**Product**
A two-phase stepper motor with a NEMA 42 face, for screw and rack drives on CNC routers, laser cutters and gantries.

**Who needs it and why**
- Builders of mid-size machines who run their axes without position feedback.
- Their machines work long shifts. Belts get over-tightened and axes run into their stops, so a lost step means a scrapped sheet.

**Performance**
- Holding torque 24 N m, both phases at 6 A
- 1.8 degrees a step at the shaft
- Up to 1,000 rpm, in short rapid moves
- Driver fed with 80 to 220 V AC, chopping up to 310 V DC; four leads

**Loads on the shaft**
- Belt pull 400 N at the middle of the key
- Thrust 80 N toward the motor

**What it must fit**
- Flange 110 mm square; four 8.5 mm holes on an 88.9 mm square, for M8 socket-head screws
- Pilot 55.52 mm, 0/-0.05, in a recess 2 mm deep
- Shaft 19 mm, 0/-0.02, standing out 56 mm; key 6 x 6 x 35 mm, flush with the tip
- No more than 180 mm behind the mounting face, loose leads aside
- Only the leads, their exit and a label may stand outside the 110 mm square
- Mass up to 10.5 kg, so that one person can hold it to a bracket

**Environment and safety**
- Wood and aluminium dust with a little oil: IP50
- Continuous holding in a 40 °C workshop, within insulation class B (130 °C)
- All outer metal earthed through one connection for the machine's earth wire

**Volume and cost**
- 5,000 a year
- Factory cost up to €95, including tooling spread over three years

**Maker**
A mid-size electric-motor firm with its own machining, grinding, press shop, winding, varnishing and assembly. Foundries, moulders, extruders, fabricators, fastener makers, platers and the usual catalogue suppliers are within reach.

**Design reasoning**

**What the shaft has to carry**

The belt pulls 400 N at the middle of the key, 38.5 mm in front of the flange. With bearing centres 13.5 and 148.5 mm behind it, the front bearing takes 400 × 187 / 135 = 554 N and the rear one 154 N. The shaft also passes 24 N m. These are modest loads. The hard part is keeping a very small air gap while they act.

**Direct drive, with the iron as the housing**

An 8 N m motor with a 3:1 reducer would give the torque. But it would have to turn at 3,000 rpm for 1,000 at the output, it would step 0.6 degrees instead of 1.8, and it would add backlash. So the rotor's shaft is the output.

A housing tube with 3 mm walls would leave 104 mm for the iron. The 180 mm limit allows a longer stack to win the torque back, but that buys more steel, copper and magnet for the same 24 N m. I leave the stack bare and painted, and clamp it between two end bells. The body is 22 mm of front bell, 119.8 mm of stack and 18.2 mm of rear bell: 160 mm.

**Fifty teeth and four magnets**

Fifty rotor teeth and two phases give 360 / (50 × 4) = 1.8 degrees. The stator has eight poles of six teeth. Their pitch is 6.9 degrees against the rotor's 7.2, which softens the detent.

One magnet between two 50 mm cores would be simplest. When half of the 48 stator teeth face rotor teeth, each core feeds 24 × 1.6 × 50 = 1,920 mm² of tooth, which wants 2.9 mWb at 1.5 T. A 60 × 26.4 mm ring has 2,280 mm², about 2.7 mWb at its remanence even with no gap to drive. So I split the rotor into four groups of core, magnet and core. Each core is 12.5 mm long and needs a quarter of that flux. Neighbouring groups face each other with like poles, 0.5 mm of aluminium between them.

I estimate 24.7 N m with both phases on. That is 3% over the target and must be measured.

**One die for stator and rotor**

The cost aim decides how the steel is cut. The rotor's sheet is the 64.1 mm slug from the stator's bore. Blanked separately, 200 rotor sheets would use at least another 2.5 kg of steel a motor. Grinding the rotor to 64.0 mm and honing the bore to 64.2 mm opens the 0.1 mm air gap.

At 1,000 rpm the field alternates at 50 × 1,000 / 60 = 833 Hz. Sheet of 0.35 mm would run cooler there, but needs 343 stator sheets instead of 240. Rapids are short, so I take M400-50A, 0.5 mm thick. Dimples made in the die lock the sheets together.

North and south cores must stand half a tooth apart. The rotor sheet's key tab lies a quarter pitch off a tooth, so a core that is turned over lands 3.6 degrees from its partner and one sheet serves both. Play at the tab would spoil this: 0.05 mm at a radius of 12 mm is 0.24 degrees. The tab is therefore 0.02 mm tight in its groove, and the cores are pressed on dry over a knurl.

**A shaft that doesn't short the magnets**

A magnetic shaft would bridge each 2.5 mm magnet through its bore. Stainless 303 doesn't, and it turns well. The weakest section is the 19.4 mm grinding relief at the front bearing's shoulder: about 28 MPa from bending (19.9 N m over 718 mm³) and 17 MPa from torque. At the relief's sharp corners they can combine to 100 MPa; 303 yields above 200 MPa and has a fatigue strength of about 240 MPa. In the key seat, 24 N m at a radius of 7.5 mm is 3.2 kN. On a side wall of 3.0 × 32 mm that is 33 MPa.

**Holding a 0.1 mm air gap**

Centring the bells on the stack's outer edge would add the error between that edge and the bore. Instead, each bell has a 64.19 mm spigot in the honed bore, turned in one piece with its bearing seat.

The front bearing is a 6304, the rear one a 6204. With 215 N of preload the 6304 bears the equal of 740 N; rated at 15.9 kN, it lasts (15.9 / 0.74)³ = 9,900 million turns, 165,000 hours at 1,000 rpm. Its size gives reserve for over-tightened belts. The front outer ring sits between a lip and a circlip, and the rear one slides. A wave washer behind it preloads both with an estimated 150 N, 80 to 215 N with stack, bells and shaft at their limits. Both inner rings bear on turned shoulders, so the length of the rotor's stack doesn't affect the preload.

**Bells and the screws between them**

A front bell milled from solid starts as a block of about 0.87 kg and becomes mostly chips. At 5,000 a year, A380 die castings are cheaper, with machining only at faces, seats, spigots and holes. The corners behind the flange are cut back, leaving 7.5 mm from each mounting screw's axis to the wall. That clears a 13 mm socket head, but not a 16 mm washer.

Four M5 screws pull the bells together with 4 kN each. Friction then holds about 16 kN × 0.15 × 59 mm = 142 N m, against 24 N m of reaction. Their heads lie in 4 mm pockets below the mounting face, and their threads are blind, so no dust enters behind them.

**Copper, insulation and heat**

Each pole has 36 turns of two 0.85 mm wires, 216 ampere-turns at 6 A. A mean turn is about 0.296 m, so a phase has 43 m of wire with 1.13 mm² of copper: about 0.64 ohm. Both phases lose about 46 W cold and 60 W hot.

The coils lie on 0.5 mm PET liners that stand 2.2 mm out of the stack, which makes 2.7 mm of creepage to the iron. Moulded end forms carry the end turns, in PA6-GF30 because the wire pulls on thin cheeks. Neighbouring cheeks stay 3.8 mm apart for a 3 mm winding needle. PET wedges then shut the slots and part the phases. Liners and wedges are cut from endless profiles.

**Leads and earth**

Splices lie in sleeves between the coils, and lacings tie the leads to the end turns, so a pull doesn't reach the joints. The four leads leave through a rubber outlet trapped in the rear bell.

One M4 screw in the rear bell takes the earth wire. Earth runs on through bare turned faces, the stack's ground ends and the sheets' dimples to the front bell.

**Building it around a strong magnet**

The stator is stacked, ground at its ends, lined, wound, spliced, varnished and honed. The rotor is pressed together, ground and washed, and only then magnetised, since a live rotor would hold every chip. Bearings and front bell go on the shaft. The rotor enters the stator between centres, while the rear is still open. The rear bell, with its washer, closes the motor with four screws. In the field the motor is changed whole, by its four mounting screws.

**Check against the brief**

- 24 N m at 6 A: to be tested; estimate 24.7 N m. One phase alone gives about 17.5 N m.
- 1.8 degrees: met.
- 1,000 rpm: to be tested; torque falls with speed. Back-EMF reaches about 17.5 / 6 × 104.7 = 305 V, against 310 V DC at most and 113 V at least, so the torque left must be worked out.
- 310 V DC supply: insulation to be tested.
- 400 N belt: met for bearing load and shaft stress. The air gap is to be tested, also hot, as the aluminium seats widen; I estimate 0.028 mm left with every part at its limit.
- 80 N thrust: met; on the 250 mm² wall of the circlip's groove it is 0.3 MPa. The preload just balances it at its lowest, so the washer's force must be measured.
- Flange 110 mm, holes 8.5 mm on 88.9 mm, pilot 55.5 × 1.5 mm, shaft 18.99 × 56 mm, key 6 × 6 × 35 mm: met.
- 180 mm: met, 160 mm.
- 110 mm square: met; only the outlet (3 mm), the leads and the label (0.1 mm) stand outside.
- 10.5 kg: met, 9.5 kg at most: 6.1 kg of laminations, 0.9 kg of copper and about 2 kg of other parts.
- IP50: to be tested. The bearing's shield is the only barrier at the shaft; if dust passes it, a sealed 6304-2RS must replace it.
- Class B at 40 °C: to be tested. I expect about 100 °C on an ordinary bracket and 120 °C on a poor one, which leaves little: the bracket it needs must be worked out.
- Earthing: to be tested. Both bells, the stack and the tie screws have a metal path; the shaft has only its greased bearings. Unless they prove to conduct, it needs an earthing brush, which isn't in the model yet.
- €95: not costed; quotes are still needed. The shared die, turned-over cores, die castings and cut profiles serve it.

With the current off, only the detent holds the shaft, so a vertical axis needs its own brake.

design.py (build123d, millimetres) builds the pieces and their assembly, and ends with product, the parts list, where each made piece names the folder of its shop programs. Its other words: bodies: what moves as one, the first standing still; joins: how the copies of a body hold; joints: a tree, each at 0 in the pose drawn; flexible: thin and springy; cables: drawn only; order: each copy with the way it comes from, and how far; show: about six seconds of the product at work; stands: false if it is held, hung or bolted down; mounted: what a wall, door or bench holds; in_place: wound, tied or threaded where it sits; carries: the load of its use; yearly: how many are made in a year; spec: the ratings, loads, sizes and flows of such a product; drives: what moves each axis. Part 1 of 2:

FILE: design.py
"""NEMA 42 two-phase hybrid stepper motor: 1.8 degrees a step, 24 N m at 6 A.

Most pieces are built with the motor's axis along their own z, +z toward the shaft's tip.
A size that ends in _AT is a depth behind the flange's face.
"""

from collections import namedtuple
from math import cos, degrees, radians, sin, tan

from build123d import *


# Frame
FRAME = 110
HALF = FRAME / 2
BODY_LEN, FRONT_LEN = 160, 22
SHEET, STATOR_COUNT = 0.5, 240  # the die counts by the strip's measured thickness, and holds the stack to +-0.25
SKIM = 0.1  # ground off each end of the stack before it is wound, so that the bells sit square and on bare iron
STACK_LEN = STATOR_COUNT * SHEET - 2 * SKIM
REAR_AT = FRONT_LEN + STACK_LEN
REAR_LEN = BODY_LEN - REAR_AT
EAR, EAR_R, RELIEF_R = 36.5, 4, 9  # the corner reliefs, which clear the mounting bolts
TIE_X, TIE_Y = 50, 32  # tie screws, repeated every quarter turn
TIE_D, TIE_PITCH, TIE_CLEAR = 5, 0.8, 5.5
TIE_LEN = 148  # enters the rear bell by 10.2, and by 9.1 to 11.3 at the limits of screw and stack
TIE_SHANK_D, TIE_THREAD = 4.5, 18  # a through bolt: the thread is rolled up from the plain shank
TIE_HEAD_D, TIE_HEAD_H, TIE_RIM_H, TIE_CROWN_D = 9.5, 3.7, 1.6, 5.4
CROSS_W, CROSS_SPAN, CROSS_DEPTH, CROSS_CONE_D = 1, 4.8, 2.2, 3.2  # the wings have a flat floor
LEAD_IN = 0.5

# NEMA 42 mounting face
FLANGE_T, FLANGE_R, FLANGE_EDGE = 12, 5, 0.3
MOUNT_PITCH, MOUNT_D = 88.9, 8.5
PILOT_D, PILOT_H = 55.5, 1.5  # the NEMA 42 pilot: 2.186 in = 55.52, 0/-0.05
UNDERCUT_D, UNDERCUT_DEPTH, UNDERCUT_R = 63, 0.2, 0.2  # sinks the radius at the pilot's root, and runs out into the face
OPENING_D = 47
POCKET_W, POCKET_DEPTH, POCKET_R, POCKET_ROOT_R = 13.5, 4, 1.5, 0.6

# Die castings
DRAFT_OUT, DRAFT_IN, DRAFT_SEAT = 1.2, 2.5, 1.5
STOCK, SEAT_STOCK = 0.5, 0.3  # on faces and in bores that are machined
ROOM, ROOM_R, ROOT_R = 51, 3, 1.5  # the octagonal room for the end turns, to its flats
FRONT_FLOOR, REAR_FLOOR = 5, 2.5
RIB_W, RIB_H, CORE_R = 3, 4, 0.8  # CORE_R: the rounding at a core's end
EAR_CORE_W, EAR_CORE_RUN, EAR_CORE_FLOOR = 5.4, 3.6, 4.5  # lightens the free ears
TAP_CORE_D, TAP_CORE_DEPTH = 3.6, 10
TAP_DRILL, TAP_DRILL_DEPTH, DRILL_POINT = 4.2, 15.5, 140
TAP_THREAD, TAP_LEAD = 12, 2.5 * TIE_PITCH  # the full thread, and the tap's lead beyond it
TAP_DEPTH = TAP_THREAD + TAP_LEAD
REAR_EDGE_R = 1
FRONT_SPIGOT_H, REAR_SPIGOT_H, SPIGOT_PLAY, SPIGOT_LEAD = 3, 1.5, 0.01, 0.3  # each hub centres in the stator's bore, honed to H6
SPIGOT_RELIEF = 0.5  # keeps the corner's radius off the stack
FRONT_SEAT_PLAY, REAR_SEAT_PLAY = 0.02, 0.01  # both within H7; the front bearing locates the rotor between a lip and a circlip, the rear one slides
CENTRING = 0.01  # spigots and seats are held to this either way, since they keep the air gap
HUB_POCKET_RADIUS, HUB_POCKET_W, HUB_POCKET_SPAN, HUB_POCKET_DEPTH = 28, 4, 31, 12.5
SUMP_D, SUMP_DEPTH = 36, 0.5  # behind the shaft's end

# Earth terminal: an ISO 7045 screw and a DIN 6798 washer, sunk in a step of the rear bell's lower right ear
EARTH_PLACE = (TIE_X, -TIE_Y)
EARTH_D, EARTH_PITCH, EARTH_LEN, EARTH_HEAD_D, EARTH_HEAD_H = 4, 0.7, 8, 8, 3.1
EARTH_WASHER_ID, EARTH_WASHER_T = 4.3, 0.5
EARTH_STEP_R, EARTH_STEP_DEPTH = 5, 5  # takes a ring terminal too
EARTH_CORE_D, EARTH_CORE_DEPTH, EARTH_DRILL = 3, 8, 3.3
EARTH_FLOOR = REAR_LEN - EARTH_STEP_DEPTH

# Bearings. shoulder: the inner ring's outside; rim: that of the shields
Bearing = namedtuple("Bearing", "bore shoulder rim outside width ball balls")
FRONT_BEARING = Bearing(20, 30, 45, 52, 15, 9.5, 7)  # 6304-2Z C3, behind a lip
REAR_BEARING = Bearing(20, 28.6, 41.6, 47, 14, 7.9, 8)  # 6204-2Z C3
FRONT_BEARING_AT = 6
REAR_BEARING_AT = 141.5  # on a shoulder of the shaft
CLIP_AT = FRONT_BEARING_AT + FRONT_BEARING.width
CLIP_T, CLIP_GROOVE_D, CLIP_GROOVE_W = 2, 55, 2.15  # DIN 472 circlip for a bore of 52
CLIP_BACK, CLIP_OFF, CLIP_GAP, CLIP_LUG, CLIP_HOLE_D = 4.7, 1, 9, 6.7, 2.5
CAGE_W, CAGE_T, RACE_PLAY = 3, 1.4, 0.02
WASHER_ID, WASHER_OD, WASHER_T, WASHER_WAVES = 37, 46, 0.7, 3  # a closed ring, with room to spread in its seat
WASHER_GAP, WASHER_FREE = 2, 3.1  # about 150 N, and 80 to 215 N with stator, bells and shaft 0.5 out together
REAR_SEAT_AT = REAR_BEARING_AT + REAR_BEARING.width + WASHER_GAP

# Stator laminations
FLUTE_OFF, FLUTE_W, FLUTE_DEPTH, FLUTE_R = 22, 7, 0.7, 10
POLES, POLE_TEETH, POLE_PITCH = 8, 6, 6.9
SECTOR = 360 / POLES
ROTOR_D, AIR_GAP = 64, 0.1
BORE_D = ROTOR_D + 2 * AIR_GAP
BLANK_D = ROTOR_D + AIR_GAP  # the rotor's sheet is the slug of the stator's bore; grinding and honing open the air gap
BORE_LEAD = 0.25  # where the rotor enters
TOOTH_W, TOOTH_FLANK, TOOTH_ROOT_R = 1.6, 14, 0.95
POLE_W, YOKE = 11, 48.2  # YOKE: from the axis to the slots' backs
SHOE_TIP, SHOE_ROOT, SLOT_R = 35.2, 36.2, 1
SHOE_ANGLE = (POLE_TEETH - 1) * POLE_PITCH / 2 + degrees(TOOTH_W / BORE_D)
DIMPLE_D, DIMPLE_H, DIMPLE_PRESS = 3, 0.25, 0.02  # half-sheared interlocks, each peg a little larger than its pit

# Hubs
SPIGOT_D = BORE_D - SPIGOT_PLAY
HUB_D = BORE_D + 2 * STOCK
FRONT_SEAT_D = FRONT_BEARING.outside + FRONT_SEAT_PLAY
REAR_SEAT_D = REAR_BEARING.outside + REAR_SEAT_PLAY

# Insulation, class B. The coils lie on the slot liners, which stand out of the stack as far as the end forms' feet are high.
LINER_T, FOOT_H = 0.5, 2.2  # together over 2.5 mm of creepage from coil to iron
LINER_LEN = STACK_LEN + 2 * FOOT_H
FORM_WALL, FORM_RIM_H, FORM_DRAFT, FORM_PLAY = 1.7, 7.8, 1, 0.03
COVER_W, COVER_T, COVER_R = POLE_W + 2 * LINER_T, 0.9, 0.8  # caps the pole's foot and the liners' ends
EYE_W, EYE_H = 7, 1.6  # hollows each pole's foot, and passes the lacing
WEDGE_IN, WEDGE_W, WEDGE_T, WEDGE_OUT = 35.8, 8, 0.5, 6  # lies behind the shoes, and stands out between the end turns
WEDGE_PLAY = 0.1  # it slides in after winding, and the varnish fills the play
RING_ID, RING_FLAT, RING_T = 71, 47, 0.25

# Winding: 72 wires, 0.94 over their enamel, fill 68% of a coil's section, which has room for seven layers of eleven.
# Neighbouring coils stay 4.9 apart and their cheeks 3.8, for a needle of 3.
COIL_IN, COIL_OUT = SHOE_ROOT + LINER_T, YOKE - LINER_T
COIL_W = COIL_OUT - COIL_IN
COIL_BUILD, COIL_ROWS = 6.7, 11
COIL_SIDE = COVER_W / 2 + COIL_BUILD  # from the pole's centre
COIL_TOP = FOOT_H + COVER_T + COIL_BUILD  # above the stack's face
CHEEK_T = 1.5  # the cheek is as wide and as high as the coil
CHEEK_IN = COIL_IN - CHEEK_T
WIRE_D = 1.3
SLEEVE_D, SLEEVE_ID, SLEEVE_LEN, SLEEVE_PROUD, SPLICE_LEN = 4.6, 3.8, 20, 1, 8
BOND = 0.04  # play for the varnish round a splice
SLEEVE_RADIUS = (COIL_OUT - SLEEVE_D / 2) / cos(radians(SECTOR / 2))
JUMPER_D, JUMPER_ID, JUMPER_SPAN = 2.5, 2, 70  # the sleeve on each jumper, which reaches from one coil of its phase to the next
JUMPER_RUN, LEAD_RUN, TAIL_RUN = {"A": 41, "B": 38}, 44, 47  # radii over the end turns
TAPE_W, TAPE_T = 2, 0.3

# Rotor: eight interlocked cores, pressed on dry against magnets and spacers. It ends 2.8 short of the rear hub
# and 4 short of the rear bearing; sheets 1% thick and magnets and spacers at their limits take 1.4 of that.
ROTOR_TEETH, GROUPS, CORE_COUNT = 50, 4, 25  # CORE_COUNT: laminations in a core
ROTOR_PITCH = 360 / ROTOR_TEETH
CORE_LEN = CORE_COUNT * SHEET
CORE_BORE, CORE_PRESS = 26, 0.04
CORE_SEAT_D = CORE_BORE + CORE_PRESS
KNURL_D = 26.2  # a straight knurl on the seat takes up the scatter of the punched bores; it is drawn plain
TAB_W, TAB_H, TAB_R, TAB_PRESS, SPLINE_DEPTH = 4, 1.8, 0.3, 0.02, 2  # the cores' key tab is tight in its groove in the shaft
CORE_DIMPLE_RADIUS = 21
INDEX_D, INDEX_ANGLE = 3, 45  # the pins of the press take a core by two holes, and only the right way up
MAGNET_D, MAGNET_T = 60, 2.5
MAGNET_ID = KNURL_D + 0.2  # magnets, spacers and end ring pass over the knurl
SPACER_T = 0.5
GROUP_PITCH = 2 * CORE_LEN + MAGNET_T + SPACER_T
ROTOR_AT = FRONT_LEN + FRONT_SPIGOT_H + 1
END_RING_D, END_RING_T, END_RING_LEN = 39, 1, 3.5

# Shaft, with a DIN 6885 key
SHAFT_D, SHAFT_OUT, TIP_CHAMFER = 18.99, 56, 0.8  # 19, 0/-0.02
JOURNAL_D, JOURNAL_AT = 20.01, 1.2  # 20 k5
COLLAR_D = 29
COLLAR_AT = FRONT_BEARING_AT + FRONT_BEARING.width
CORE_SEAT_AT = ROTOR_AT - END_RING_LEN
SHOULDER_D, SEAT_LEAD = 25.6, 1.5  # the 6204's abutment, from which a cone leads the cores onto their seat
SHAFT_END_AT = REAR_BEARING_AT + REAR_BEARING.width
SPLINE_W, SPLINE_MOUTH = TAB_W - TAB_PRESS, 4.6
SPLINE_AT = ROTOR_AT - 0.5  # the centre of the groove's round end
NECK_W, NECK_DEPTH = 1.6, 0.3  # grinding reliefs
CENTRE_D, CENTRE_PILOT_D, CENTRE_DEPTH = 3.5, 1.6, 4
KEY_W, KEY_LEN, KEY_SEAT, KEY_CHAMFER = 6, 35, 3.5, 0.4
KEY_SEAT_W = KEY_W - 0.03  # P9
SHAFT_TURN = 3 * ROTOR_PITCH / 4

# Lead outlet, leads and label
OUTLET_W, OUTLET_LEN, OUTLET_H, OUTLET_LAP = 14, 18.5, 3, 2
OUTLET_FRONT_R, OUTLET_REAR_R, OUTLET_EDGE_R = 1.5, 5, 0.6
DISH_D, DISH_DEPTH, DISH_AT = 8.5, 2, 152.8
NOTCH_W, NOTCH_R = 9.2, 3
NOTCH_DEPTH = REAR_LEN - REAR_FLOOR
TOE_W, TOE_LEN, TOE_T, TOE_OUT = 13, 7, 1.4, 50.3  # hooks under the rear bell's wall
NECK_SQUEEZE, LEAD_SQUEEZE = 0.5, 0.3  # of the rubber: on each side in the notch, and across each lead
LEAD_D, LEAD_PITCH = 2.2, 2.8
LEAD_AT = REAR_AT + COIL_TOP + (LEAD_D + LEAD_PITCH) / 2  # between the two rows of leads; the front row lies on the end turns
FERRULE_D, FERRULE_LEN, FERRULE_PIN_D, FERRULE_PIN_LEN = 3.4, 6, 1.5, 8
FERRULE_X, FERRULE_PITCH = 54, 7.5  # as far apart as the driver's terminals, which cover them in use
BIGHT_X, BIGHT_Y, BIGHT_R = 85, 211, 12.5
LABEL_L, LABEL_W, LABEL_R, LABEL_T, LABEL_AT = 51, 31, 2, 0.1, 61


def polar(radius, angle):
    return radius * cos(radians(angle)), radius * sin(radians(angle))


def turned(corners, angle):
    """Corners (x, y, radius) turned about the axis."""
    c, s = polar(1, angle)
    return [(x * c - y * s, x * s + y * c, r) for x, y, r in corners]


def outline(corners):
    """The face within corners (x, y, radius)."""
    with BuildSketch() as sketch:
        with BuildLine():
            FilletPolyline([c[:2] for c in corners], radius=[c[2] for c in corners], close=True)
        make_face()
    face = sketch.face()
    return face if face.normal_at().Z > 0 else -face


def revolved(profile):
    """The solid of a profile (radius, z) about z."""
    with BuildPart() as body:
        with BuildSketch(Plane.XZ) as section:
            Polygon(*profile, align=None)
        revolve(section.sketch, Axis.Z)
    return body.part


def slope(angle):
    return tan(radians(angle))


def core_pin(d, mouth, end, draft=DRAFT_IN, blind=False):
    """A cored hole, d across at its mouth and narrowing toward its end, which is rounded if the hole is blind."""
    with BuildPart() as pin:
        add(revolved([(0, mouth), (d / 2, mouth), (d / 2 - abs(end - mouth) * slope(draft), end), (0, end)]))
        if blind:
            fillet(pin.edges().filter_by_position(Axis.Z, end, end).filter_by(GeomType.CIRCLE), CORE_R)
    return pin.part


def quarters(x, y):
    return [c[:2] for k in range(4) for c in turned([(x, y, 0)], 90 * k)]


TIE_PLACES = quarters(TIE_X, TIE_Y)
FREE_EARS = quarters(TIE_Y, TIE_X)
MOUNT_PLACES = quarters(MOUNT_PITCH / 2, MOUNT_PITCH / 2)
CORE_DIMPLES = quarters(CORE_DIMPLE_RADIUS, 0)
INDEX_PLACES = quarters(*polar(CORE_DIMPLE_RADIUS, INDEX_ANGLE))[::2]


def frame_corners(fluted=False):
    """The outline that the stack and the bells share."""
    flute = [(HALF, -FLUTE_W / 2, 0), (HALF - FLUTE_DEPTH, 0, FLUTE_R), (HALF, FLUTE_W / 2, 0)]
    flutes = [(x, y + off, r) for off in (-FLUTE_OFF, FLUTE_OFF) for x, y, r in flute] if fluted else []
    side = [(HALF, -EAR, EAR_R), *flutes, (HALF, EAR, EAR_R), (EAR, EAR, RELIEF_R)]
    return [c for k in range(4) for c in turned(side, 90 * k)]


def octagon(flat, radius):
    return [c for k in range(POLES) for c in turned([(flat, flat * slope(SECTOR / 2), radius)], SECTOR * k)]


def coil_room(mouth, floor, spigot_h):
    """The room between a bell's wall and its hub."""
    way, depth = (1 if floor > mouth else -1), abs(floor - mouth)
    with BuildPart() as room:
        extrude(Pos(Z=mouth) * outline(octagon(ROOM, ROOM_R)), depth, dir=(0, 0, way), taper=DRAFT_IN)
        add(core_pin(HUB_D, mouth - way * spigot_h, floor, -DRAFT_IN), mode=Mode.SUBTRACT)
        fillet(room.faces().sort_by(Axis.Z)[-1 if way > 0 else 0].edges(), ROOT_R)
    return room.part


def ear_cores(mouth, floor, count):
    """Oblong pockets in the ears that carry no screw, anticlockwise from the top one."""
    with BuildPart() as cores:
        with BuildSketch(Plane.XY.offset(mouth)), PolarLocations(0, count, angular_range=90 * count), Locations((TIE_Y, TIE_X - EAR_CORE_RUN / 2)):
            SlotCenterToCenter(EAR_CORE_RUN, EAR_CORE_W, rotation=90)
        extrude(amount=abs(floor - mouth), dir=(0, 0, 1 if floor > mouth else -1), taper=DRAFT_IN)
        fillet(cores.edges().group_by(Axis.Z)[-1 if floor > mouth else 0], CORE_R)
    return cores.part


def hub_cut(face, way, spigot_h, seat_d, seat_floor):
    """What the lathe takes from a bell's inner side: its face, the spigot and the bearing's seat."""
    tip, over, spigot, seat = face + way * spigot_h, face + way * (spigot_h + 2 * STOCK), SPIGOT_D / 2, seat_d / 2
    shoulder = face - way * SPIGOT_RELIEF
    return revolved([
        (0, over), (FRAME, over), (FRAME, face), (CHEEK_IN, face), (CHEEK_IN, shoulder), (spigot, shoulder), (spigot, tip - way * SPIGOT_LEAD), (spigot - SPIGOT_LEAD, tip),
        (seat + LEAD_IN, tip), (seat, tip - way * LEAD_IN), (seat, seat_floor), (0, seat_floor)])


def relief_root():
    """The radius between the flange's back and the wall of one corner relief."""
    end, reach = HALF - EAR_R, 1.2 * CORE_R
    with BuildPart() as root:
        with BuildLine(Plane.XY.offset(-FLANGE_T)) as path:
            FilletPolyline((end, EAR), (EAR, EAR), (EAR, end), radius=RELIEF_R)
        with BuildSketch(Plane.YZ.offset(end)) as section, Locations((EAR, -FLANGE_T)):
            Rectangle(2 * reach, 2 * reach)
            with Locations((reach - 0.1, 0.1 - reach)):
                Circle(reach, mode=Mode.SUBTRACT)
        sweep(section.sketch, path.wire())
    return root.part


def head_pocket():
    """The pocket for a tie screw's head, which flares open to the flange's edge."""
    half, flare = POCKET_W / 2, HALF - 1
    with BuildPart() as pocket:
        with BuildSketch(Plane.XY.offset(STOCK)), Locations((0, TIE_Y)):
            add(outline([(TIE_X, -half, 0), (flare, -half, POCKET_R), (flare + half, -2 * half, POCKET_R), (flare + 2 * half, -2 * half, POCKET_R),
                         (flare + 2 * half, 2 * half, POCKET_R), (flare + half, 2 * half, POCKET_R), (flare, half, POCKET_R), (TIE_X, half, 0)]))
            with Locations((TIE_X, 0)):
                Circle(half)
        extrude(amount=-POCKET_DEPTH - STOCK, taper=2 * DRAFT_IN)
        fillet(pocket.edges().group_by(Axis.Z)[0], POCKET_ROOT_R)
    return pocket.part


def front_casting():
    """The front bell as cast. The die parts at the flange's back."""
    rim, tip, lip = -FRONT_LEN - STOCK, -FRONT_LEN - FRONT_SPIGOT_H - STOCK, -FRONT_BEARING_AT - STOCK
    with BuildPart() as bell:
        with BuildSketch(Plane.XY.offset(-FLANGE_T)):
            RectangleRounded(FRAME, FRAME, FLANGE_R)
        extrude(amount=FLANGE_T + STOCK, taper=DRAFT_OUT)
        extrude(Pos(Z=-FLANGE_T) * outline(frame_corners()), -FLANGE_T - rim, dir=(0, 0, -1), taper=DRAFT_OUT)
        with PolarLocations(0, 4):
            add(relief_root())
        add(core_pin(PILOT_D + 2 * STOCK, PILOT_H + STOCK, STOCK, -DRAFT_IN))
        add(core_pin(HUB_D, tip, rim, -DRAFT_IN))
        add(coil_room(rim, -FRONT_FLOOR, FRONT_SPIGOT_H), mode=Mode.SUBTRACT)
        # Ribs from the hub to the wall, under the end turns
        crest, foot = RIB_W / 2 - RIB_H * slope(2 * DRAFT_IN), RIB_W / 2 + 2 * CORE_R
        flank = [(foot, 1, 0), (foot, 0, 0), (RIB_W / 2, 0, CORE_R), (crest, -RIB_H, CORE_R)]
        section = Plane.YZ.offset(SPIGOT_D / 2) * Pos(Y=-FRONT_FLOOR) * outline([*flank, *((-y, z, r) for y, z, r in reversed(flank))])
        with PolarLocations(0, POLES):
            add(Solid.extrude(section, (ROOM - SPIGOT_D / 2, 0, 0)))
        with PolarLocations(0, 4):
            add(head_pocket(), mode=Mode.SUBTRACT)
        # Cored holes
        add(core_pin(FRONT_SEAT_D - 2 * SEAT_STOCK, tip, lip, DRAFT_SEAT, blind=True), mode=Mode.SUBTRACT)
        add(core_pin(OPENING_D - 2 * SEAT_STOCK, PILOT_H + STOCK, lip), mode=Mode.SUBTRACT)
        with Locations(*MOUNT_PLACES):
            add(core_pin(MOUNT_D - SEAT_STOCK, STOCK, -FLANGE_T, 2), mode=Mode.SUBTRACT)
        with Locations(*TIE_PLACES):
            add(core_pin(TIE_CLEAR - 2 * SEAT_STOCK, rim, -FLANGE_T), mode=Mode.SUBTRACT)
            add(core_pin(TIE_CLEAR - 2 * SEAT_STOCK, -POCKET_DEPTH, -FLANGE_T), mode=Mode.SUBTRACT)
        add(ear_cores(rim, -EAR_CORE_FLOOR, 4), mode=Mode.SUBTRACT)
    return bell.part


def flange_burr():
    """What the chamfer takes from the edge of the mounting face."""
    lean = FLANGE_T * slope(DRAFT_OUT) - FLANGE_EDGE
    with BuildPart() as burr:
        Box(2 * FRAME, 2 * FRAME, 2 * FLANGE_EDGE, align=(Align.CENTER, Align.CENTER, Align.MAX))
        with BuildSketch(Plane.XY.offset(-2 * FLANGE_EDGE)):
            RectangleRounded(FRAME - 2 * lean, FRAME - 2 * lean, FLANGE_R - lean)
        extrude(amount=3 * FLANGE_EDGE, taper=45, mode=Mode.SUBTRACT)
    return burr.part


def make_front_bell():
    pilot, over = PILOT_D / 2, PILOT_H + 2 * STOCK
    with BuildPart() as bell:
        add(front_casting())
        add(hub_cut(-FRONT_LEN, -1, FRONT_SPIGOT_H, FRONT_SEAT_D, -FRONT_BEARING_AT), mode=Mode.SUBTRACT)
        with BuildSketch(Plane.XY.offset(-CLIP_AT)):
            Circle(CLIP_GROOVE_D / 2)
        extrude(amount=-CLIP_GROOVE_W, mode=Mode.SUBTRACT)
        # Mounting face, undercut, pilot and the opening in front of the bearing
        with BuildSketch(Plane.XZ):
            add(outline([
                (0, over, 0), (FRAME, over, 0), (FRAME, 0, 0), (UNDERCUT_D / 2, 0, 0), (pilot, -UNDERCUT_DEPTH, UNDERCUT_R),
                (pilot, PILOT_H - LEAD_IN, 0), (pilot - LEAD_IN, PILOT_H, 0), (OPENING_D / 2 + SPIGOT_LEAD, PILOT_H, 0),
                (OPENING_D / 2, PILOT_H - SPIGOT_LEAD, 0), (OPENING_D / 2, -FLANGE_T, 0), (0, -FLANGE_T, 0)]))
        revolve(axis=Axis.Z, mode=Mode.SUBTRACT)
        add(flange_burr(), mode=Mode.SUBTRACT)
        with Locations(*MOUNT_PLACES):
            CounterSinkHole(MOUNT_D / 2, MOUNT_D / 2 + LEAD_IN, depth=FLANGE_T + 1, counter_sink_angle=90)
        with Locations(*TIE_PLACES):
            Hole(TIE_CLEAR / 2, FRONT_LEN + 1)
    return bell.part


def notch_corners(grown=0):
    """The lead outlet's notch seen from above: across, and along the axis from the stack's face."""
    mouth, depth, radius = NOTCH_W / 2 + grown, NOTCH_DEPTH + grown, NOTCH_R + grown
    foot = mouth - depth * slope(DRAFT_IN)
    return [(-mouth, 0, 0), (-foot, -depth, radius), (foot, -depth, radius), (mouth, 0, 0)]


def hub_pockets(mouth):
    """They part the rear hub into a sleeve for the bearing and a ring for the spigot, with ribs between."""
    with BuildPart() as pockets:
        with BuildSketch(Plane.XY.offset(mouth)):
            with PolarLocations(0, POLES):
                SlotArc(CenterArc((0, 0), HUB_POCKET_RADIUS, (SECTOR - HUB_POCKET_SPAN) / 2, HUB_POCKET_SPAN, mode=Mode.PRIVATE), HUB_POCKET_W)
        extrude(amount=HUB_POCKET_DEPTH, dir=(0, 0, -1), taper=DRAFT_IN)
        fillet(pockets.edges().group_by(Axis.Z)[0], CORE_R)
    return pockets.part


def earth_step():
    """Lowers the tip of one ear from the rear."""
    (x, y), size = EARTH_PLACE, 6 * EARTH_STEP_R
    with BuildPart() as step:
        with BuildSketch(Plane.XY.offset(-EARTH_FLOOR)), Locations((x - EARTH_STEP_R, y + EARTH_STEP_R)):
            RectangleRounded(size, size, EARTH_STEP_R, align=(Align.MIN, Align.MAX))
        extrude(amount=-EARTH_STEP_DEPTH - STOCK, taper=-DRAFT_IN)
        fillet(step.edges().group_by(Axis.Z)[-1], CORE_R)
    return step.part


def rear_casting():
    """The rear bell as cast, z = 0 at the stack's face. The die parts at its rim."""
    tip, seat_floor = REAR_SPIGOT_H + STOCK, REAR_AT - REAR_SEAT_AT
    mouth = [(x, STOCK, r) if z == 0 else (x, z, r) for x, z, r in notch_corners()]
    with BuildPart() as bell:
        extrude(Pos(Z=STOCK) * outline(frame_corners()), REAR_LEN + STOCK, dir=(0, 0, -1), taper=DRAFT_OUT)
        fillet(bell.faces().sort_by(Axis.Z)[0].edges(), REAR_EDGE_R)
        add(core_pin(HUB_D, tip, STOCK, -DRAFT_IN))
        add(coil_room(STOCK, REAR_FLOOR - REAR_LEN, REAR_SPIGOT_H), mode=Mode.SUBTRACT)
        extrude(Plane.XZ.offset(-YOKE + ROOT_R) * outline(mouth), HALF - YOKE + 2 * ROOT_R, dir=(0, 1, 0), mode=Mode.SUBTRACT)
        # Cored holes
        add(core_pin(REAR_SEAT_D - 2 * SEAT_STOCK, tip, seat_floor + SEAT_STOCK, DRAFT_SEAT, blind=True), mode=Mode.SUBTRACT)
        add(hub_pockets(tip), mode=Mode.SUBTRACT)
        add(core_pin(SUMP_D, seat_floor + SEAT_STOCK, seat_floor - SUMP_DEPTH, 30), mode=Mode.SUBTRACT)
        with Locations(*TIE_PLACES):
            add(core_pin(TAP_CORE_D, STOCK, -TAP_CORE_DEPTH, blind=True), mode=Mode.SUBTRACT)
        add(ear_cores(STOCK, EAR_CORE_FLOOR - REAR_LEN, 3), mode=Mode.SUBTRACT)
        add(earth_step(), mode=Mode.SUBTRACT)
        with Locations(EARTH_PLACE):
            add(core_pin(EARTH_CORE_D, STOCK, -EARTH_CORE_DEPTH, blind=True), mode=Mode.SUBTRACT)
    return bell.part


def make_rear_bell():
    thread, drill = TIE_D / 2, TAP_DRILL / 2
    with BuildPart() as bell:
        add(rear_casting())
        add(hub_cut(0, 1, REAR_SPIGOT_H, REAR_SEAT_D, REAR_AT - REAR_SEAT_AT), mode=Mode.SUBTRACT)
        with Locations(*TIE_PLACES):
            add(revolved([
                (0, 0), (thread + SPIGOT_LEAD, 0), (thread, -SPIGOT_LEAD), (thread, -TAP_DEPTH), (drill, -TAP_DEPTH),
                (drill, -TAP_DRILL_DEPTH), (0, -TAP_DRILL_DEPTH - drill / slope(DRILL_POINT / 2))]), mode=Mode.SUBTRACT)
        with Locations(EARTH_PLACE):
            CounterSinkHole(EARTH_D / 2, EARTH_D / 2 + SPIGOT_LEAD, depth=REAR_LEN, counter_sink_angle=90)
    return bell.part


def tooth_gap(d, pitch, way, over):
    """The gap between two teeth on the circle d, on +x; way is 1 if it opens inward, -1 if outward. It runs on past the teeth by over."""
    x, y = polar(d / 2, pitch / 2 - degrees(TOOTH_W / d))
    mouth = y + over * slope(TOOTH_FLANK)
    return [(x - way * over, -mouth, 0), (x + way * y / slope(TOOTH_FLANK), 0, TOOTH_ROOT_R), (x - way * over, mouth, 0), (d / 2 - way * over, 0, 0)]


def stator_gaps():
    gap, first = tooth_gap(BORE_D, POLE_PITCH, 1, 0.4), -(POLE_TEETH - 2) / 2
    return [turned(gap, SECTOR * pole + POLE_PITCH * (first + k)) for pole in range(POLES) for k in range(POLE_TEETH - 1)]


def both_flanks(flank):
    """A slot's corners, from those beside the pole on +x to their mirror image beside the next pole."""
    back = (YOKE, YOKE * slope(SECTOR / 2), SLEEVE_D / 2 + LINER_T)
    flank = [*flank, (SHOE_ROOT, POLE_W / 2, SLOT_R), (YOKE, POLE_W / 2, SLOT_R)]
    return [*flank, back, *turned([(x, -y, r) for x, y, r in reversed(flank)], SECTOR)]


def slot_corners():
    return both_flanks([(*polar(BORE_D / 2 - 1, SHOE_ANGLE), 0), (*polar(SHOE_TIP, SHOE_ANGLE), 0)])


def liner_corners():
    """The line on which a liner lies against the iron, from one shoe's tip to the next."""
    return both_flanks([(*polar(SHOE_TIP, SHOE_ANGLE), 0)])


def interlocked(section, dimples, first=False):
    """A sheet whose half-sheared pegs are pressed into the pits of the one before; the first of a stack is pierced for them."""
    base = (Align.CENTER, Align.CENTER, Align.MIN)
    with BuildPart() as sheet:
        extrude(section, SHEET)
        with Locations(*dimples):
            if not first:
                Cylinder(DIMPLE_D / 2, SHEET + DIMPLE_H, align=base)
            Cylinder((DIMPLE_D - DIMPLE_PRESS) / 2, SHEET if first else DIMPLE_H, align=base, mode=Mode.SUBTRACT)
    return sheet.part


def stator_section():
    with BuildSketch() as section:
        add(outline(frame_corners(fluted=True)))
        Circle(BORE_D / 2, mode=Mode.SUBTRACT)
        with PolarLocations(0, POLES):
            add(outline(slot_corners()), mode=Mode.SUBTRACT)
        add([outline(gap) for gap in stator_gaps()], mode=Mode.SUBTRACT)
        with Locations(*TIE_PLACES):
            Circle(TIE_CLEAR / 2, mode=Mode.SUBTRACT)
    return section.sketch


def make_stator_lamination():
    return interlocked(stator_section(), FREE_EARS)


def make_stator_front_lamination():
    """Its front is ground bare, and its bore has the lead-in."""
    face, bore = SHEET - SKIM, BORE_D / 2
    with BuildPart() as lamination:
        add(interlocked(stator_section(), FREE_EARS, first=True))
        split(bisect_by=Plane.XY.offset(face), keep=Keep.BOTTOM)
        add(revolved([(0, face), (bore + BORE_LEAD, face), (bore - SKIM, face - BORE_LEAD - SKIM), (0, face - BORE_LEAD - SKIM)]), mode=Mode.SUBTRACT)
    return lamination.part


def make_stator_rear_lamination():
    """Its back is ground bare."""
    with BuildPart() as lamination:
        add(make_stator_lamination())
        split(bisect_by=Plane.XY.offset(SKIM), keep=Keep.TOP)
    return lamination.part


def make_slot_liner():
    corners = liner_corners()
    with BuildPart() as liner:
        with BuildSketch():
            with BuildLine():
                FilletPolyline([c[:2] for c in corners], radius=[c[2] for c in corners[1:-1]])
                offset(amount=LINER_T, side=Side.LEFT)
            make_face()
        extrude(amount=LINER_LEN, dir=(0, 0, 1))
    return liner.part


def wedge_corners():
    """About the slot's centre line on +x: a bar that shuts the mouth, and a wing on the side of each coil, out to the slot's back."""
    bar, faces = WEDGE_IN + WEDGE_T, (COIL_SIDE + WEDGE_PLAY, COIL_SIDE + WEDGE_PLAY + WEDGE_T)
    roots = [(bar, y / cos(radians(SECTOR / 2)) - bar * slope(SECTOR / 2), 0) for y in faces]
    tips = turned([(COIL_OUT - WEDGE_PLAY, y, 0) for y in faces], -SECTOR / 2)
    half = [(WEDGE_IN, -WEDGE_W / 2, 0), (bar, -WEDGE_W / 2, 0), roots[0], *tips, roots[1]]
    return [*half, *((x, -y, r) for x, y, r in reversed(half))]


def make_slot_wedge():
    """It keeps the turns in the slot and on their poles, and stands between the two phases; z = 0 at the middle of the stack."""
    with BuildPart() as wedge:
        extrude(outline(wedge_corners()), STACK_LEN / 2 + WEDGE_OUT, both=True)
    return wedge.part


def make_end_form():
    """z = 0 lies on the stack. Its foot fits between the liners' ends; nothing of it enters a slot."""
    parting, down, rim_h = Plane.XY.offset(FOOT_H), (0, 0, -1), FORM_RIM_H - FOOT_H
    outside = parting * outline(octagon(COIL_OUT + FORM_WALL, SLEEVE_D / 2 + FORM_WALL))
    reach = COIL_OUT + FORM_WALL / 2 - CHEEK_IN
    with BuildPart() as form:
        # Rim, which keeps the end turns off the bell, and its foot behind the liners
        extrude(outside, rim_h, taper=FORM_DRAFT)
        extrude(outside, FOOT_H, dir=down, taper=FORM_DRAFT)
        extrude(parting * outline(octagon(COIL_OUT, SLEEVE_D / 2)), rim_h, taper=-FORM_DRAFT, mode=Mode.SUBTRACT)
        extrude(parting * outline(octagon(YOKE + FORM_PLAY, SLEEVE_D / 2 + LINER_T)), FOOT_H, dir=down, taper=-FORM_DRAFT, mode=Mode.SUBTRACT)
        with BuildPart(mode=Mode.PRIVATE) as pole:
            with BuildSketch(parting), Locations((CHEEK_IN + reach / 2, 0)):
                Rectangle(reach, POLE_W - 2 * FORM_PLAY)
            extrude(amount=-FOOT_H, taper=FORM_DRAFT)
            # Cover, rounded where the wire bends over it
            with BuildSketch(Plane.YZ.offset(CHEEK_IN + CHEEK_T / 2)) as section, Locations((0, FOOT_H)):
                Trapezoid(COVER_W, COVER_T, 90 - FORM_DRAFT, align=(Align.CENTER, Align.MIN))
                fillet(section.vertices().group_by(Axis.Y)[-1], COVER_R)
            extrude(amount=reach - CHEEK_T / 2)
            # Cheek, which keeps the end turns off the bore
            with BuildSketch(parting), Locations((CHEEK_IN + CHEEK_T / 2, 0)):
                RectangleRounded(CHEEK_T, 2 * COIL_SIDE, 0.5)
            extrude(amount=COIL_TOP - FOOT_H, taper=FORM_DRAFT)
        with PolarLocations(0, POLES):
            add(pole.part)
        with BuildSketch(), PolarLocations(CHEEK_IN + reach / 2, POLES):
            Rectangle(reach + 2 * FORM_WALL, EYE_W)
        extrude(amount=EYE_H, taper=10, mode=Mode.SUBTRACT)
    return form.part


def make_coil():
    """Wound tight on the liners of the pole on +x, z = 0 at the middle of the stack."""
    across, along = COVER_W / 2, STACK_LEN / 2 + FOOT_H + COVER_T
    row = COIL_W / COIL_ROWS
    with BuildPart() as coil:
        with BuildLine() as first_turn:
            FilletPolyline([(COIL_IN, a * across, b * along) for a, b in ((1, -1), (1, 1), (-1, 1), (-1, -1))], radius=COVER_R, close=True)
        with BuildSketch() as section:
            with Locations((COIL_IN, across)):
                Rectangle(COIL_W, COIL_BUILD - row / 2, align=Align.MIN)
            fillet(section.vertices().group_by(Axis.Y)[0], SLOT_R - LINER_T)
            with Locations((COIL_IN + COIL_W / 2, COIL_SIDE - row / 2)), GridLocations(row, 0, COIL_ROWS, 1):
                Circle(row / 2)
        sweep(section.sketch, first_turn.wire())
    return coil.part


def ring(outside, inside, length):
    with BuildPart() as body:
        with BuildSketch():
            Circle(outside / 2)
            Circle(inside / 2, mode=Mode.SUBTRACT)
        extrude(amount=length)
    return body.part


def make_joint_sleeve():
    return ring(SLEEVE_D, SLEEVE_ID, SLEEVE_LEN)


def make_splice():
    with BuildPart() as splice:
        Cylinder((SLEEVE_ID - BOND) / 2, SPLICE_LEN, align=(Align.CENTER, Align.CENTER, Align.MIN))
        chamfer(splice.edges().filter_by(GeomType.CIRCLE), 0.3)
    return splice.part


def jumper_sleeve(radius):
    """Bent round the axis over the other phase's coil on +x; z = 0 in its middle."""
    with BuildPart() as sleeve:
        with BuildSketch(Plane.XZ.rotated((0, 0, -JUMPER_SPAN / 2))), Locations((radius, 0)):
            Circle(JUMPER_D / 2)
            Circle(JUMPER_ID / 2, mode=Mode.SUBTRACT)
        revolve(axis=Axis.Z, revolution_arc=JUMPER_SPAN)
    return sleeve.part


def make_outer_jumper_sleeve():
    return jumper_sleeve(JUMPER_RUN["A"])


def make_inner_jumper_sleeve():
    return jumper_sleeve(JUMPER_RUN["B"])


def make_lacing():
    """A loop that ties a jumper and a lead down on the end turns of the pole on +x, through the eye under it; z = 0 lies on the stack."""
    rim, top = COIL_OUT + FORM_WALL, COIL_TOP + JUMPER_D
    loop = [(CHEEK_IN, EYE_H, 0), (rim, EYE_H, 0), (rim, FORM_RIM_H, 0), (COIL_OUT, COIL_TOP, 0),
            (LEAD_RUN + LEAD_D / 2, top, 1), (JUMPER_RUN["B"] - JUMPER_D / 2, top, 1), (CHEEK_IN, COIL_TOP, 0)]
    with BuildPart() as lacing:
        with BuildSketch(Plane.XZ):
            within = outline(loop)
            offset(within, amount=TAPE_T)
            add(within, mode=Mode.SUBTRACT)
        extrude(amount=TAPE_W / 2, both=True)
    return lacing.part


def make_insulating_ring():
    with BuildPart() as sheet:
        with BuildSketch():
            add(outline(octagon(RING_FLAT, ROOM_R)))
            Circle(RING_ID / 2, mode=Mode.SUBTRACT)
        extrude(amount=RING_T)
    return sheet.part


def make_lead_outlet():
    """z = 0 lies on the motor's top, y runs rearward from the stack's face."""
    dish, rear, wall = DISH_AT - REAR_AT, OUTLET_LEN - OUTLET_LAP, HALF - TOE_OUT
    plan = [(-OUTLET_W / 2, -OUTLET_LAP, OUTLET_FRONT_R), (OUTLET_W / 2, -OUTLET_LAP, OUTLET_FRONT_R), (OUTLET_W / 2, rear, OUTLET_REAR_R), (-OUTLET_W / 2, rear, OUTLET_REAR_R)]
    with BuildPart() as outlet:
        extrude(outline(plan), OUTLET_H)
        with Locations((0, dish, OUTLET_H)):
            Hole(DISH_D / 2, DISH_DEPTH)
        fillet(outlet.faces().sort_by(Axis.Z)[-1].edges(), OUTLET_EDGE_R)
        extrude(outline([(x, -z, r) for x, z, r in notch_corners(NECK_SQUEEZE)]), wall, dir=(0, 0, -1))
        with BuildSketch(Plane.XY.offset(-wall)), Locations((0, NOTCH_DEPTH - TOE_LEN / 2 - STOCK)):
            RectangleRounded(TOE_W, TOE_LEN, 1)
        extrude(amount=-TOE_T)
        # Each lead is gripped in a hole of its own
        with Locations((0, LEAD_AT - REAR_AT)), GridLocations(LEAD_PITCH, LEAD_PITCH, 2, 2):
            Hole((LEAD_D - LEAD_SQUEEZE) / 2, 2 * wall)
    return outlet.part


def make_label():
    with BuildPart() as label:
        with BuildSketch():
            RectangleRounded(LABEL_L, LABEL_W, LABEL_R)
        extrude(amount=LABEL_T)
    return label.part


def make_ferrule():
    pin, collar, tip = FERRULE_PIN_D / 2, FERRULE_D / 2, FERRULE_LEN + FERRULE_PIN_LEN
    return revolved([(LEAD_D / 2, 0), (collar, 0), (collar, FERRULE_LEN - 1), (pin, FERRULE_LEN), (pin, tip), (0, tip), (0, FERRULE_LEN / 2), (LEAD_D / 2, FERRULE_LEN / 2)])


def centre_hole(end, way):
    """A 60 degree centre hole in a shaft's end, as part of its profile from the axis outward."""
    pilot = CENTRE_PILOT_D / 2
    return [(0, end + way * (CENTRE_DEPTH + pilot / slope(59))), (pilot, end + way * CENTRE_DEPTH), (pilot, end + way * (CENTRE_D / 2 - pilot) / slope(30)), (CENTRE_D / 2, end)]


def make_shaft():
    """z = 0 in the flange's face; key seat and groove lie on +y."""
    out, journal, collar, seat, neck = SHAFT_D / 2, JOURNAL_D / 2, COLLAR_D / 2, CORE_SEAT_D / 2, JOURNAL_D / 2 - NECK_DEPTH
    profile = [
        *centre_hole(SHAFT_OUT, -1), (out - TIP_CHAMFER, SHAFT_OUT), (out, SHAFT_OUT - TIP_CHAMFER), (out, LEAD_IN - JOURNAL_AT), (journal, -JOURNAL_AT),
        (journal, NECK_W - COLLAR_AT), (neck, NECK_W - COLLAR_AT), (neck, -COLLAR_AT), (collar, -COLLAR_AT), (collar, -CORE_SEAT_AT), (seat, -CORE_SEAT_AT),
        (seat, SEAT_LEAD - REAR_BEARING_AT), (SHOULDER_D / 2, -REAR_BEARING_AT), (neck, -REAR_BEARING_AT), (neck, -REAR_BEARING_AT - NECK_W),
        (journal, -REAR_BEARING_AT - NECK_W), (journal, TIP_CHAMFER - SHAFT_END_AT), (journal - TIP_CHAMFER, -SHAFT_END_AT), *centre_hole(-SHAFT_END_AT, 1)[::-1]]
    with BuildPart() as shaft:
        add(revolved(profile))
        with BuildSketch(Plane.XZ.offset(KEY_SEAT - out)), Locations((0, SHAFT_OUT)):
            SlotOverall(2 * KEY_LEN, KEY_SEAT_W, rotation=90)
        extrude(amount=-KEY_W, mode=Mode.SUBTRACT)
        with BuildSketch(Plane.XZ.offset(SPLINE_DEPTH - seat)), Locations((0, -REAR_BEARING_AT)):
            SlotCenterToCenter(2 * (REAR_BEARING_AT - SPLINE_AT), SPLINE_W, rotation=90)
            Polygon((-SPLINE_MOUTH / 2, 0), (SPLINE_MOUTH / 2, 0), (SPLINE_W / 2, SEAT_LEAD), (-SPLINE_W / 2, SEAT_LEAD), align=None)
        extrude(amount=-SPLINE_DEPTH, mode=Mode.SUBTRACT)
    return shaft.part


def make_key():
    """One end round, the other square, at z = 0; it stands on y = 0."""
    with BuildPart() as key:
        with BuildSketch(Plane.XZ):
            SlotOverall(2 * KEY_LEN, KEY_W, rotation=90)
            split(bisect_by=Plane.XZ)
        extrude(amount=-KEY_W)
        chamfer(key.faces().sort_by(Axis.Y)[-1].edges(), KEY_CHAMFER)
    return key.part


def rotor_gaps():
    """A quarter pitch off the tab, so that a core that is turned over stands half a pitch off its partner. They end within what is honed off the stator."""
    gap = tooth_gap(ROTOR_D, ROTOR_PITCH, -1, 0.7 * AIR_GAP)
    return [turned(gap, 90 + ROTOR_PITCH * (k + 1 / 4)) for k in range(ROTOR_TEETH)]


def rotor_section():
    with BuildSketch() as section:
        Circle(ROTOR_D / 2)
        add([outline(gap) for gap in rotor_gaps()], mode=Mode.SUBTRACT)
        Circle(CORE_BORE / 2, mode=Mode.SUBTRACT)
        with Locations((0, CORE_BORE / 2)):
            RectangleRounded(TAB_W, 2 * TAB_H, TAB_R)
        with Locations(*INDEX_PLACES):
            Circle(INDEX_D / 2, mode=Mode.SUBTRACT)
    return section.sketch


def make_rotor_lamination():
    return interlocked(rotor_section(), CORE_DIMPLES)


def make_rotor_end_lamination():
    """The first sheet of each core, which parts it from the core before in the die and leaves its face flat."""
    return interlocked(rotor_section(), CORE_DIMPLES, first=True)


def make_magnet():
    with BuildPart() as magnet:
        add(ring(MAGNET_D, MAGNET_ID, MAGNET_T))
        chamfer(magnet.edges().filter_by(GeomType.CIRCLE), 0.3)
    return magnet.part


def make_rotor_spacer():
    return ring(MAGNET_D, MAGNET_ID, SPACER_T)


def make_rotor_end_ring():
    """z = 0 lies on the first core; the boss bridges the knurl's run-out and bears on the collar."""
    bore, boss = MAGNET_ID / 2, COLLAR_D / 2
    return revolved([(bore, 0), (END_RING_D / 2, 0), (END_RING_D / 2, END_RING_T), (boss, END_RING_T), (boss, END_RING_LEN), (bore + SPIGOT_LEAD, END_RING_LEN), (bore, END_RING_LEN - SPIGOT_LEAD)])


def inner_ring(bore, shoulder, rim, outside, width, ball, balls):
    with BuildPart() as inner:
        add(ring(shoulder, bore, width))
        fillet(inner.edges().filter_by(GeomType.CIRCLE).group_by(SortBy.RADIUS)[0], 1)
        with Locations((0, 0, width / 2)):
            Torus((bore + outside) / 4, ball / 2 + RACE_PLAY, mode=Mode.SUBTRACT)
    return inner.part


def outer_ring(bore, shoulder, rim, outside, width, ball, balls):
    """With its balls and cage, and its two shields, each rolled into a groove at its rim."""
    r, edge, lip, pitch = rim / 2, outside / 2, shoulder / 2 + 0.25, (bore + outside) / 4
    land = 2 * pitch - shoulder / 2
    side = [(land, 1.7), (r - 2.3, 1.7), (r - 2.9, 0.8), (lip + 0.7, 0.8), (lip + 0.4, 1.3), (lip, 1.3), (lip, 0.9), (lip + 0.45, 0.4), (r - 2.6, 0.4), (r - 2, 1.2),
            (r - 1.4, 1.2), (r - 1, 0.3), (r - 0.4, 0.3), (r - 0.2, 0.8), (r, 0), (edge - 0.8, 0), (edge, 0.8)]
    with BuildPart() as outer:
        add(revolved([*side, *((x, width - z) for x, z in reversed(side))]))
        with Locations((0, 0, width / 2)):
            Torus(pitch, ball / 2 - 0.2, mode=Mode.SUBTRACT)
            add(Pos(Z=-CAGE_T / 2) * ring(2 * pitch + CAGE_W, 2 * pitch - CAGE_W, CAGE_T))
            with PolarLocations(pitch, balls, 180 / balls):
                Sphere(ball / 2, rotation=(0, 0, 180))
    return outer.part


def make_front_inner_ring():
    return inner_ring(*FRONT_BEARING)


def make_front_outer_ring():
    return outer_ring(*FRONT_BEARING)


def make_rear_inner_ring():
    return inner_ring(*REAR_BEARING)


def make_rear_outer_ring():
    return outer_ring(*REAR_BEARING)


def make_circlip():
    """As it sits in its groove, open toward +y."""
    edge = CLIP_GROOVE_D / 2
    lug = ((CLIP_GAP + CLIP_LUG) / 2 - CLIP_OFF, edge - CLIP_LUG / 2 - CLIP_OFF)
    with BuildPart() as clip:
        with BuildSketch():
            Circle(edge)
            with Locations((0, CLIP_OFF)):
                Circle(edge - CLIP_BACK + CLIP_OFF, mode=Mode.SUBTRACT)
            with Locations(lug, (-lug[0], lug[1])):
                Circle(CLIP_LUG / 2)
                Circle(CLIP_HOLE_D / 2, mode=Mode.SUBTRACT)
            with Locations((0, edge)):
                Rectangle(CLIP_GAP, 2 * CLIP_GAP, mode=Mode.SUBTRACT)
        extrude(amount=CLIP_T)
    return clip.part


def make_wave_washer():
    """Its crests stand a tenth into the ring and the seat that they press on."""
    steps, swing = 8 * WASHER_WAVES, (WASHER_GAP - WASHER_T) / 2 + 0.1

    def edge(d, lift):
        points = [(*polar(d / 2, 360 * k / steps), WASHER_GAP / 2 + lift + swing * cos(radians(360 * WASHER_WAVES * k / steps))) for k in range(steps)]
        return Edge.make_spline([Vector(p) for p in points], periodic=True, parameters=list(range(steps + 1)))

    edges = [edge(d, lift * WASHER_T / 2) for d, lift in ((WASHER_ID, -1), (WASHER_OD, -1), (WASHER_OD, 1), (WASHER_ID, 1))]
    with BuildPart() as washer:
        add(Solid(Shell([Face.make_surface_from_curves(edges[k - 1], edges[k]) for k in range(4)])))
    return washer.part


def cross():
    arm = [(CROSS_SPAN / 2, -CROSS_W / 2, 0), (CROSS_SPAN / 2, CROSS_W / 2, 0), (CROSS_W / 2, CROSS_W / 2, 0)]
    return [c[:2] for k in range(4) for c in turned(arm, 90 * k)]


def crown():
    """The pan head's dome, from its flat top to its rim."""
    return Edge.make_tangent_arc((TIE_CROWN_D / 2, TIE_HEAD_H), (1, -0.3), (TIE_HEAD_D / 2, TIE_RIM_H))


def make_tie_screw():
    """A through bolt with an ISO 7045 pan head and a no. 2 cross recess; z = 0 under the head."""
    shank, thread, head = TIE_SHANK_D / 2, TIE_D / 2, TIE_HEAD_D / 2
    with BuildPart() as screw:
        with BuildSketch(Plane.XZ):
            with BuildLine():
                Polyline((head, TIE_RIM_H), (head, 0), (shank, 0), (shank, TIE_THREAD - TIE_LEN), (thread, TIE_THREAD - TIE_LEN), (thread, LEAD_IN - TIE_LEN),
                         (thread - LEAD_IN, -TIE_LEN), (0, -TIE_LEN), (0, TIE_HEAD_H - CROSS_DEPTH), (CROSS_CONE_D / 2, TIE_HEAD_H), (TIE_CROWN_D / 2, TIE_HEAD_H))
                add(crown())
            make_face()
        revolve(axis=Axis.Z)
        with BuildSketch(Plane.XY.offset(TIE_HEAD_H)):
            Polygon(*cross())
        extrude(amount=-CROSS_DEPTH, mode=Mode.SUBTRACT)
    return screw.part


def make_earth_screw():
    """z = 0 under the head."""
    with BuildPart() as screw:
        Cylinder(EARTH_HEAD_D / 2, EARTH_HEAD_H, align=(Align.CENTER, Align.CENTER, Align.MIN))
        fillet(screw.edges().sort_by(Axis.Z)[-1], EARTH_HEAD_H / 3)
        Cylinder(EARTH_D / 2, EARTH_LEN, align=(Align.CENTER, Align.CENTER, Align.MAX))
        chamfer(screw.edges().sort_by(Axis.Z)[0], LEAD_IN)
        with BuildSketch(Plane.XY.offset(EARTH_HEAD_H)):
            Polygon(*cross())
        extrude(amount=-CROSS_DEPTH, mode=Mode.SUBTRACT)
    return screw.part

def make_earth_washer():
    return ring(EARTH_HEAD_D, EARTH_WASHER_ID, EARTH_WASHER_T)


# Places. The motor lies on its side, its shaft toward -y.
MOTOR = Location((0, 0, HALF), (90, 0, 0))


def at(depth, turn=0, over=False):
    """On the axis, that deep behind the flange; over: turned over about its own y, so that it faces the rear."""
    return MOTOR * Pos(Z=-depth) * Rot(Z=turn) * Rot(Y=180 * over)


def sheet_place(k):
    """Of the stator's sheets, from the front."""
    return at(FRONT_LEN - SKIM + (k + 1) * SHEET)


def group_at(group):
    return ROTOR_AT + group * GROUP_PITCH


def is_south(core):
    """North and south cores run N S, S N, N S, S N; the south ones are turned over."""
    return (core // 2 + core) % 2


def core_place(core, k):
    """Of a core's sheets, from its end lamination."""
    south, start = is_south(core), group_at(core // 2) + core % 2 * (CORE_LEN + MAGNET_T)
    return at(start + south * CORE_LEN, SHAFT_TURN, south) * Pos(Z=-(k + 1) * SHEET)


CORES = range(2 * GROUPS)

# Wiring. Each lead: its hole in the outlet (right or left, front or rear), the slot of its splice, and its way behind the motor.
FLOOR = LEAD_D / 2
LEADS = {
    "red": (-1, -1, 157.5, [
        (-4, 155, 118), (-8.5, 163, 120.5), (-11.5, 171, 120), (-15.5, 177, 114.5), (-22, 180, 102), (-25, 179, 92.5), (-28, 177, 82), (-25, 176, 62), (-6, 181, 47),
        (17, 188, 54), (26, 195, 76), (17, 199, 91), (3, 200, 95), (-11, 200, 89), (-20, 195, 77), (-21, 189, 58), (-18, 186, 30), (-11, 187, 9), (6, 188, FLOOR)]),
    "green": (1, -1, 22.5, [
        (-0.5, 155, 119), (-3.5, 163, 122.5), (-5, 173, 121.5), (-7, 181.5, 117), (-12, 188, 104), (-15, 191, 87), (-10, 193, 67), (3, 195, 56), (17, 199, 62),
        (19, 203, 78), (9, 205, 90), (-6.5, 205.5, 93), (-15.5, 204.5, 91), (-21, 199.5, 85.5), (-22, 190, 79), (-17, 182, 63), (-14, 182, 31), (-9, 182, 9), (8, 184, FLOOR)]),
    "yellow": (-1, 1, 247.5, [
        (-4.3, 160.2, 116.5), (-7.5, 167.5, 112.8), (-10, 173, 105), (-13, 176, 88), (-9, 177, 67), (6, 180, 57), (20, 185, 66), (21, 190, 83), (11, 194, 94),
        (-2, 196, 97), (-12, 196.5, 93), (-21, 195, 87.5), (-27, 192, 78.5), (-26, 191, 57), (-18, 191, 29), (-10, 192, 9), (7, 193, FLOOR)]),
    "blue": (1, 1, -22.5, [
        (-0.5, 158.5, 118), (-5, 166, 119.5), (-8, 175, 117.5), (-10.5, 181.5, 111.5), (-14, 185, 101), (-22, 186, 91.5), (-27, 184, 81), (-22, 184, 63), (-4, 187, 51),
        (16, 194, 56), (24, 203, 71), (14, 209, 84), (0, 209, 88), (-12.5, 204.5, 85), (-16, 199, 72), (-12, 192, 48), (-9, 179, 30), (-6, 177, 9), (10, 179, FLOOR)]),
}
FERRULE_ORDER = ("yellow", "red", "green", "blue")
# The poles of each phase in the order of its wire, from the first lead's splice to the second's; the sense of winding reverses from one to the next.
PHASES = {"A": ("green", (45, -45, -135, -225), "red"), "B": ("blue", (0, 90, 180, 270), "yellow")}
# Each jumper passes over one coil of the other phase, where it is sleeved and tied down. Each tail goes into the slot beside its own coil.
CROSSINGS = {phase: [(a + b) // 2 for a, b in zip(poles, poles[1:])] for phase, (_, poles, _) in PHASES.items()}
JUMPER_AT = REAR_AT + COIL_TOP + JUMPER_D / 2
SPLICE_AT = REAR_AT + SLEEVE_PROUD - SLEEVE_LEN / 2 + SPLICE_LEN / 2


def spot(radius, angle, depth):
    x, z = polar(radius, angle)
    return Vector(x, depth, HALF + z)


def along(angle, way):
    """The direction round the axis at that angle; way is 1 for anticlockwise, seen from the front."""
    x, z = polar(way, angle + 90)
    return Vector(x, 0, z)


def ferrule_mouth(colour):
    return Vector(FERRULE_X, BIGHT_Y + BIGHT_R + FERRULE_PITCH * FERRULE_ORDER.index(colour), FERRULE_D / 2)


def bight(colour):
    """Along the floor, round a half turn and back into the ferrule."""
    mouth, out = ferrule_mouth(colour), Vector(1, 0, 0)
    radius = mouth.Y - BIGHT_Y
    turn = [(Vector(BIGHT_X, BIGHT_Y, FLOOR) + Vector(polar(radius, angle)), Vector(polar(1, angle + 90))) for angle in (-90, 0, 90)]
    return [(Vector(FERRULE_X, BIGHT_Y - radius, FLOOR), out), *turn, (mouth, -out), (mouth - out * FERRULE_LEN / 2, -out)]


def into_splice(slot, depth, source, off):
    """From over the end turns down into a sleeve, off its middle by off, outward."""
    foot, bend = spot(SLEEVE_RADIUS + off, slot, depth), depth - REAR_AT - SLEEVE_PROUD - 0.5
    heading = (foot - source).normalized()
    down = Vector(0, -1, 0)
    return [(foot - heading * bend, heading), (foot + down * bend, down), (foot + down * (depth - SPLICE_AT), down)]


def backward(way):
    return [(point, -heading) for point, heading in reversed(way)]


def cable(d, finish, way):
    return {"d": d, "finish": finish, "through": [["frame", [round(v, 2) for v in point], [round(v, 3) for v in heading.normalized()]] for point, heading in way]}


def lead(colour):
    """From its splice, round the end turns, up through the outlet and down behind the motor to its ferrule."""
    side, row, slot, loop = LEADS[colour]
    x, depth, way, up = side * LEAD_PITCH / 2, LEAD_AT + row * LEAD_PITCH / 2, -side, Vector(0, 0, 1)
    angles = [90 + way * SECTOR / 2 * k for k in range(1, round(abs(slot - 90) / (SECTOR / 2)))]
    low = LEAD_AT - LEAD_PITCH / 2  # the rear row comes down on the end turns where the front row has left them
    run = [(spot(LEAD_RUN, a, depth if abs(a - 90) < 90 else low), along(a, way)) for a in angles]
    toe, bend = HALF + TOE_OUT - TOE_T, 3.3 * LEAD_D
    inside = [(Vector(x, depth, toe), -up), (Vector(x + side * bend * 0.9, depth, toe - bend), Vector(side, 0, -0.1)), *run, *into_splice(slot, low, run[-1][0], -WIRE_D / 2)]
    tail = bight(colour)
    points = [Vector(x, depth, FRAME + OUTLET_H - DISH_DEPTH), *map(Vector, loop), tail[0][0]]
    headings = [up, *((b - a).normalized() + (c - b).normalized() for a, b, c in zip(points, points[1:], points[2:]))]
    chord = (points[1] - points[0]).normalized()
    headings[1] = chord * 2 * chord.dot(up) - up  # it leaves the outlet in one arc
    headings = [Vector(h.X, h.Y, 0) if p.Z == FLOOR else h for p, h in zip(points, headings)]
    return cable(LEAD_D, f"{colour} plastic", [*backward(inside), *zip(points, headings), *tail])


def coil_wires(phase):
    """The three jumpers of a phase, each through its sleeve, and its two tails."""
    first, poles, last = PHASES[phase]
    on_coil, radius, ways = REAR_AT + COIL_TOP + WIRE_D / 2, JUMPER_RUN[phase], []
    for middle in CROSSINGS[phase]:
        ends = [(middle + way * (SECTOR - 3), on_coil) for way in (-1, 1)]
        sleeved = [(middle + JUMPER_SPAN * k / 4, JUMPER_AT) for k in range(-2, 3)]
        ways.append([(spot(radius, angle, depth), along(angle, 1)) for angle, depth in (ends[0], *sleeved, ends[1])])
    for colour, pole in ((first, poles[0]), (last, poles[-1])):
        slot = LEADS[colour][2]
        start = spot(TAIL_RUN, pole + ((slot - pole + 180) % 360 - 180) / 3, on_coil)
        run = into_splice(slot, on_coil, start, LEAD_D / 2)
        ways.append([(start, run[0][1]), *run])
    return [cable(WIRE_D, "copper", way) for way in ways]


if __name__ == "__main__":
    stator_lamination, rotor_lamination = make_stator_lamination(), make_rotor_lamination()
    slot_liner, slot_wedge, end_form, coil = make_slot_liner(), make_slot_wedge(), make_end_form(), make_coil()
    outer_jumper_sleeve, inner_jumper_sleeve, lacing = make_outer_jumper_sleeve(), make_inner_jumper_sleeve(), make_lacing()
    joint_sleeve, splice, ferrule, tie_screw = make_joint_sleeve(), make_splice(), make_ferrule(), make_tie_screw()
    magnet, rotor_spacer, rotor_end_lamination = make_magnet(), make_rotor_spacer(), make_rotor_end_lamination()
    slots = [Pos(polar(SLEEVE_RADIUS, slot)) for _, _, slot, _ in LEADS.values()]
    assembly = Compound(children=[
        at(0) * make_front_bell(),  # Front bell-1
        at(REAR_AT) * make_rear_bell(),  # Rear bell-1
        sheet_place(0) * make_stator_front_lamination(),  # Stator front lamination-1
        *[sheet_place(k) * stator_lamination for k in range(1, STATOR_COUNT - 1)],  # Stator lamination
        sheet_place(STATOR_COUNT - 1) * make_stator_rear_lamination(),  # Stator rear lamination-1
        *[at(REAR_AT + FOOT_H, SECTOR * k) * slot_liner for k in range(POLES)],  # Slot liner
        at(FRONT_LEN) * end_form,  # End form-1
        at(REAR_AT, over=True) * end_form,  # End form-2
        *[at(FRONT_LEN + STACK_LEN / 2, SECTOR * k) * coil for k in range(POLES)],  # Coil
        *[at(FRONT_LEN + STACK_LEN / 2, SECTOR * (k + 0.5)) * slot_wedge for k in range(POLES)],  # Slot wedge
        *[at(JUMPER_AT, pole) * outer_jumper_sleeve for pole in CROSSINGS["A"]],  # Outer jumper sleeve
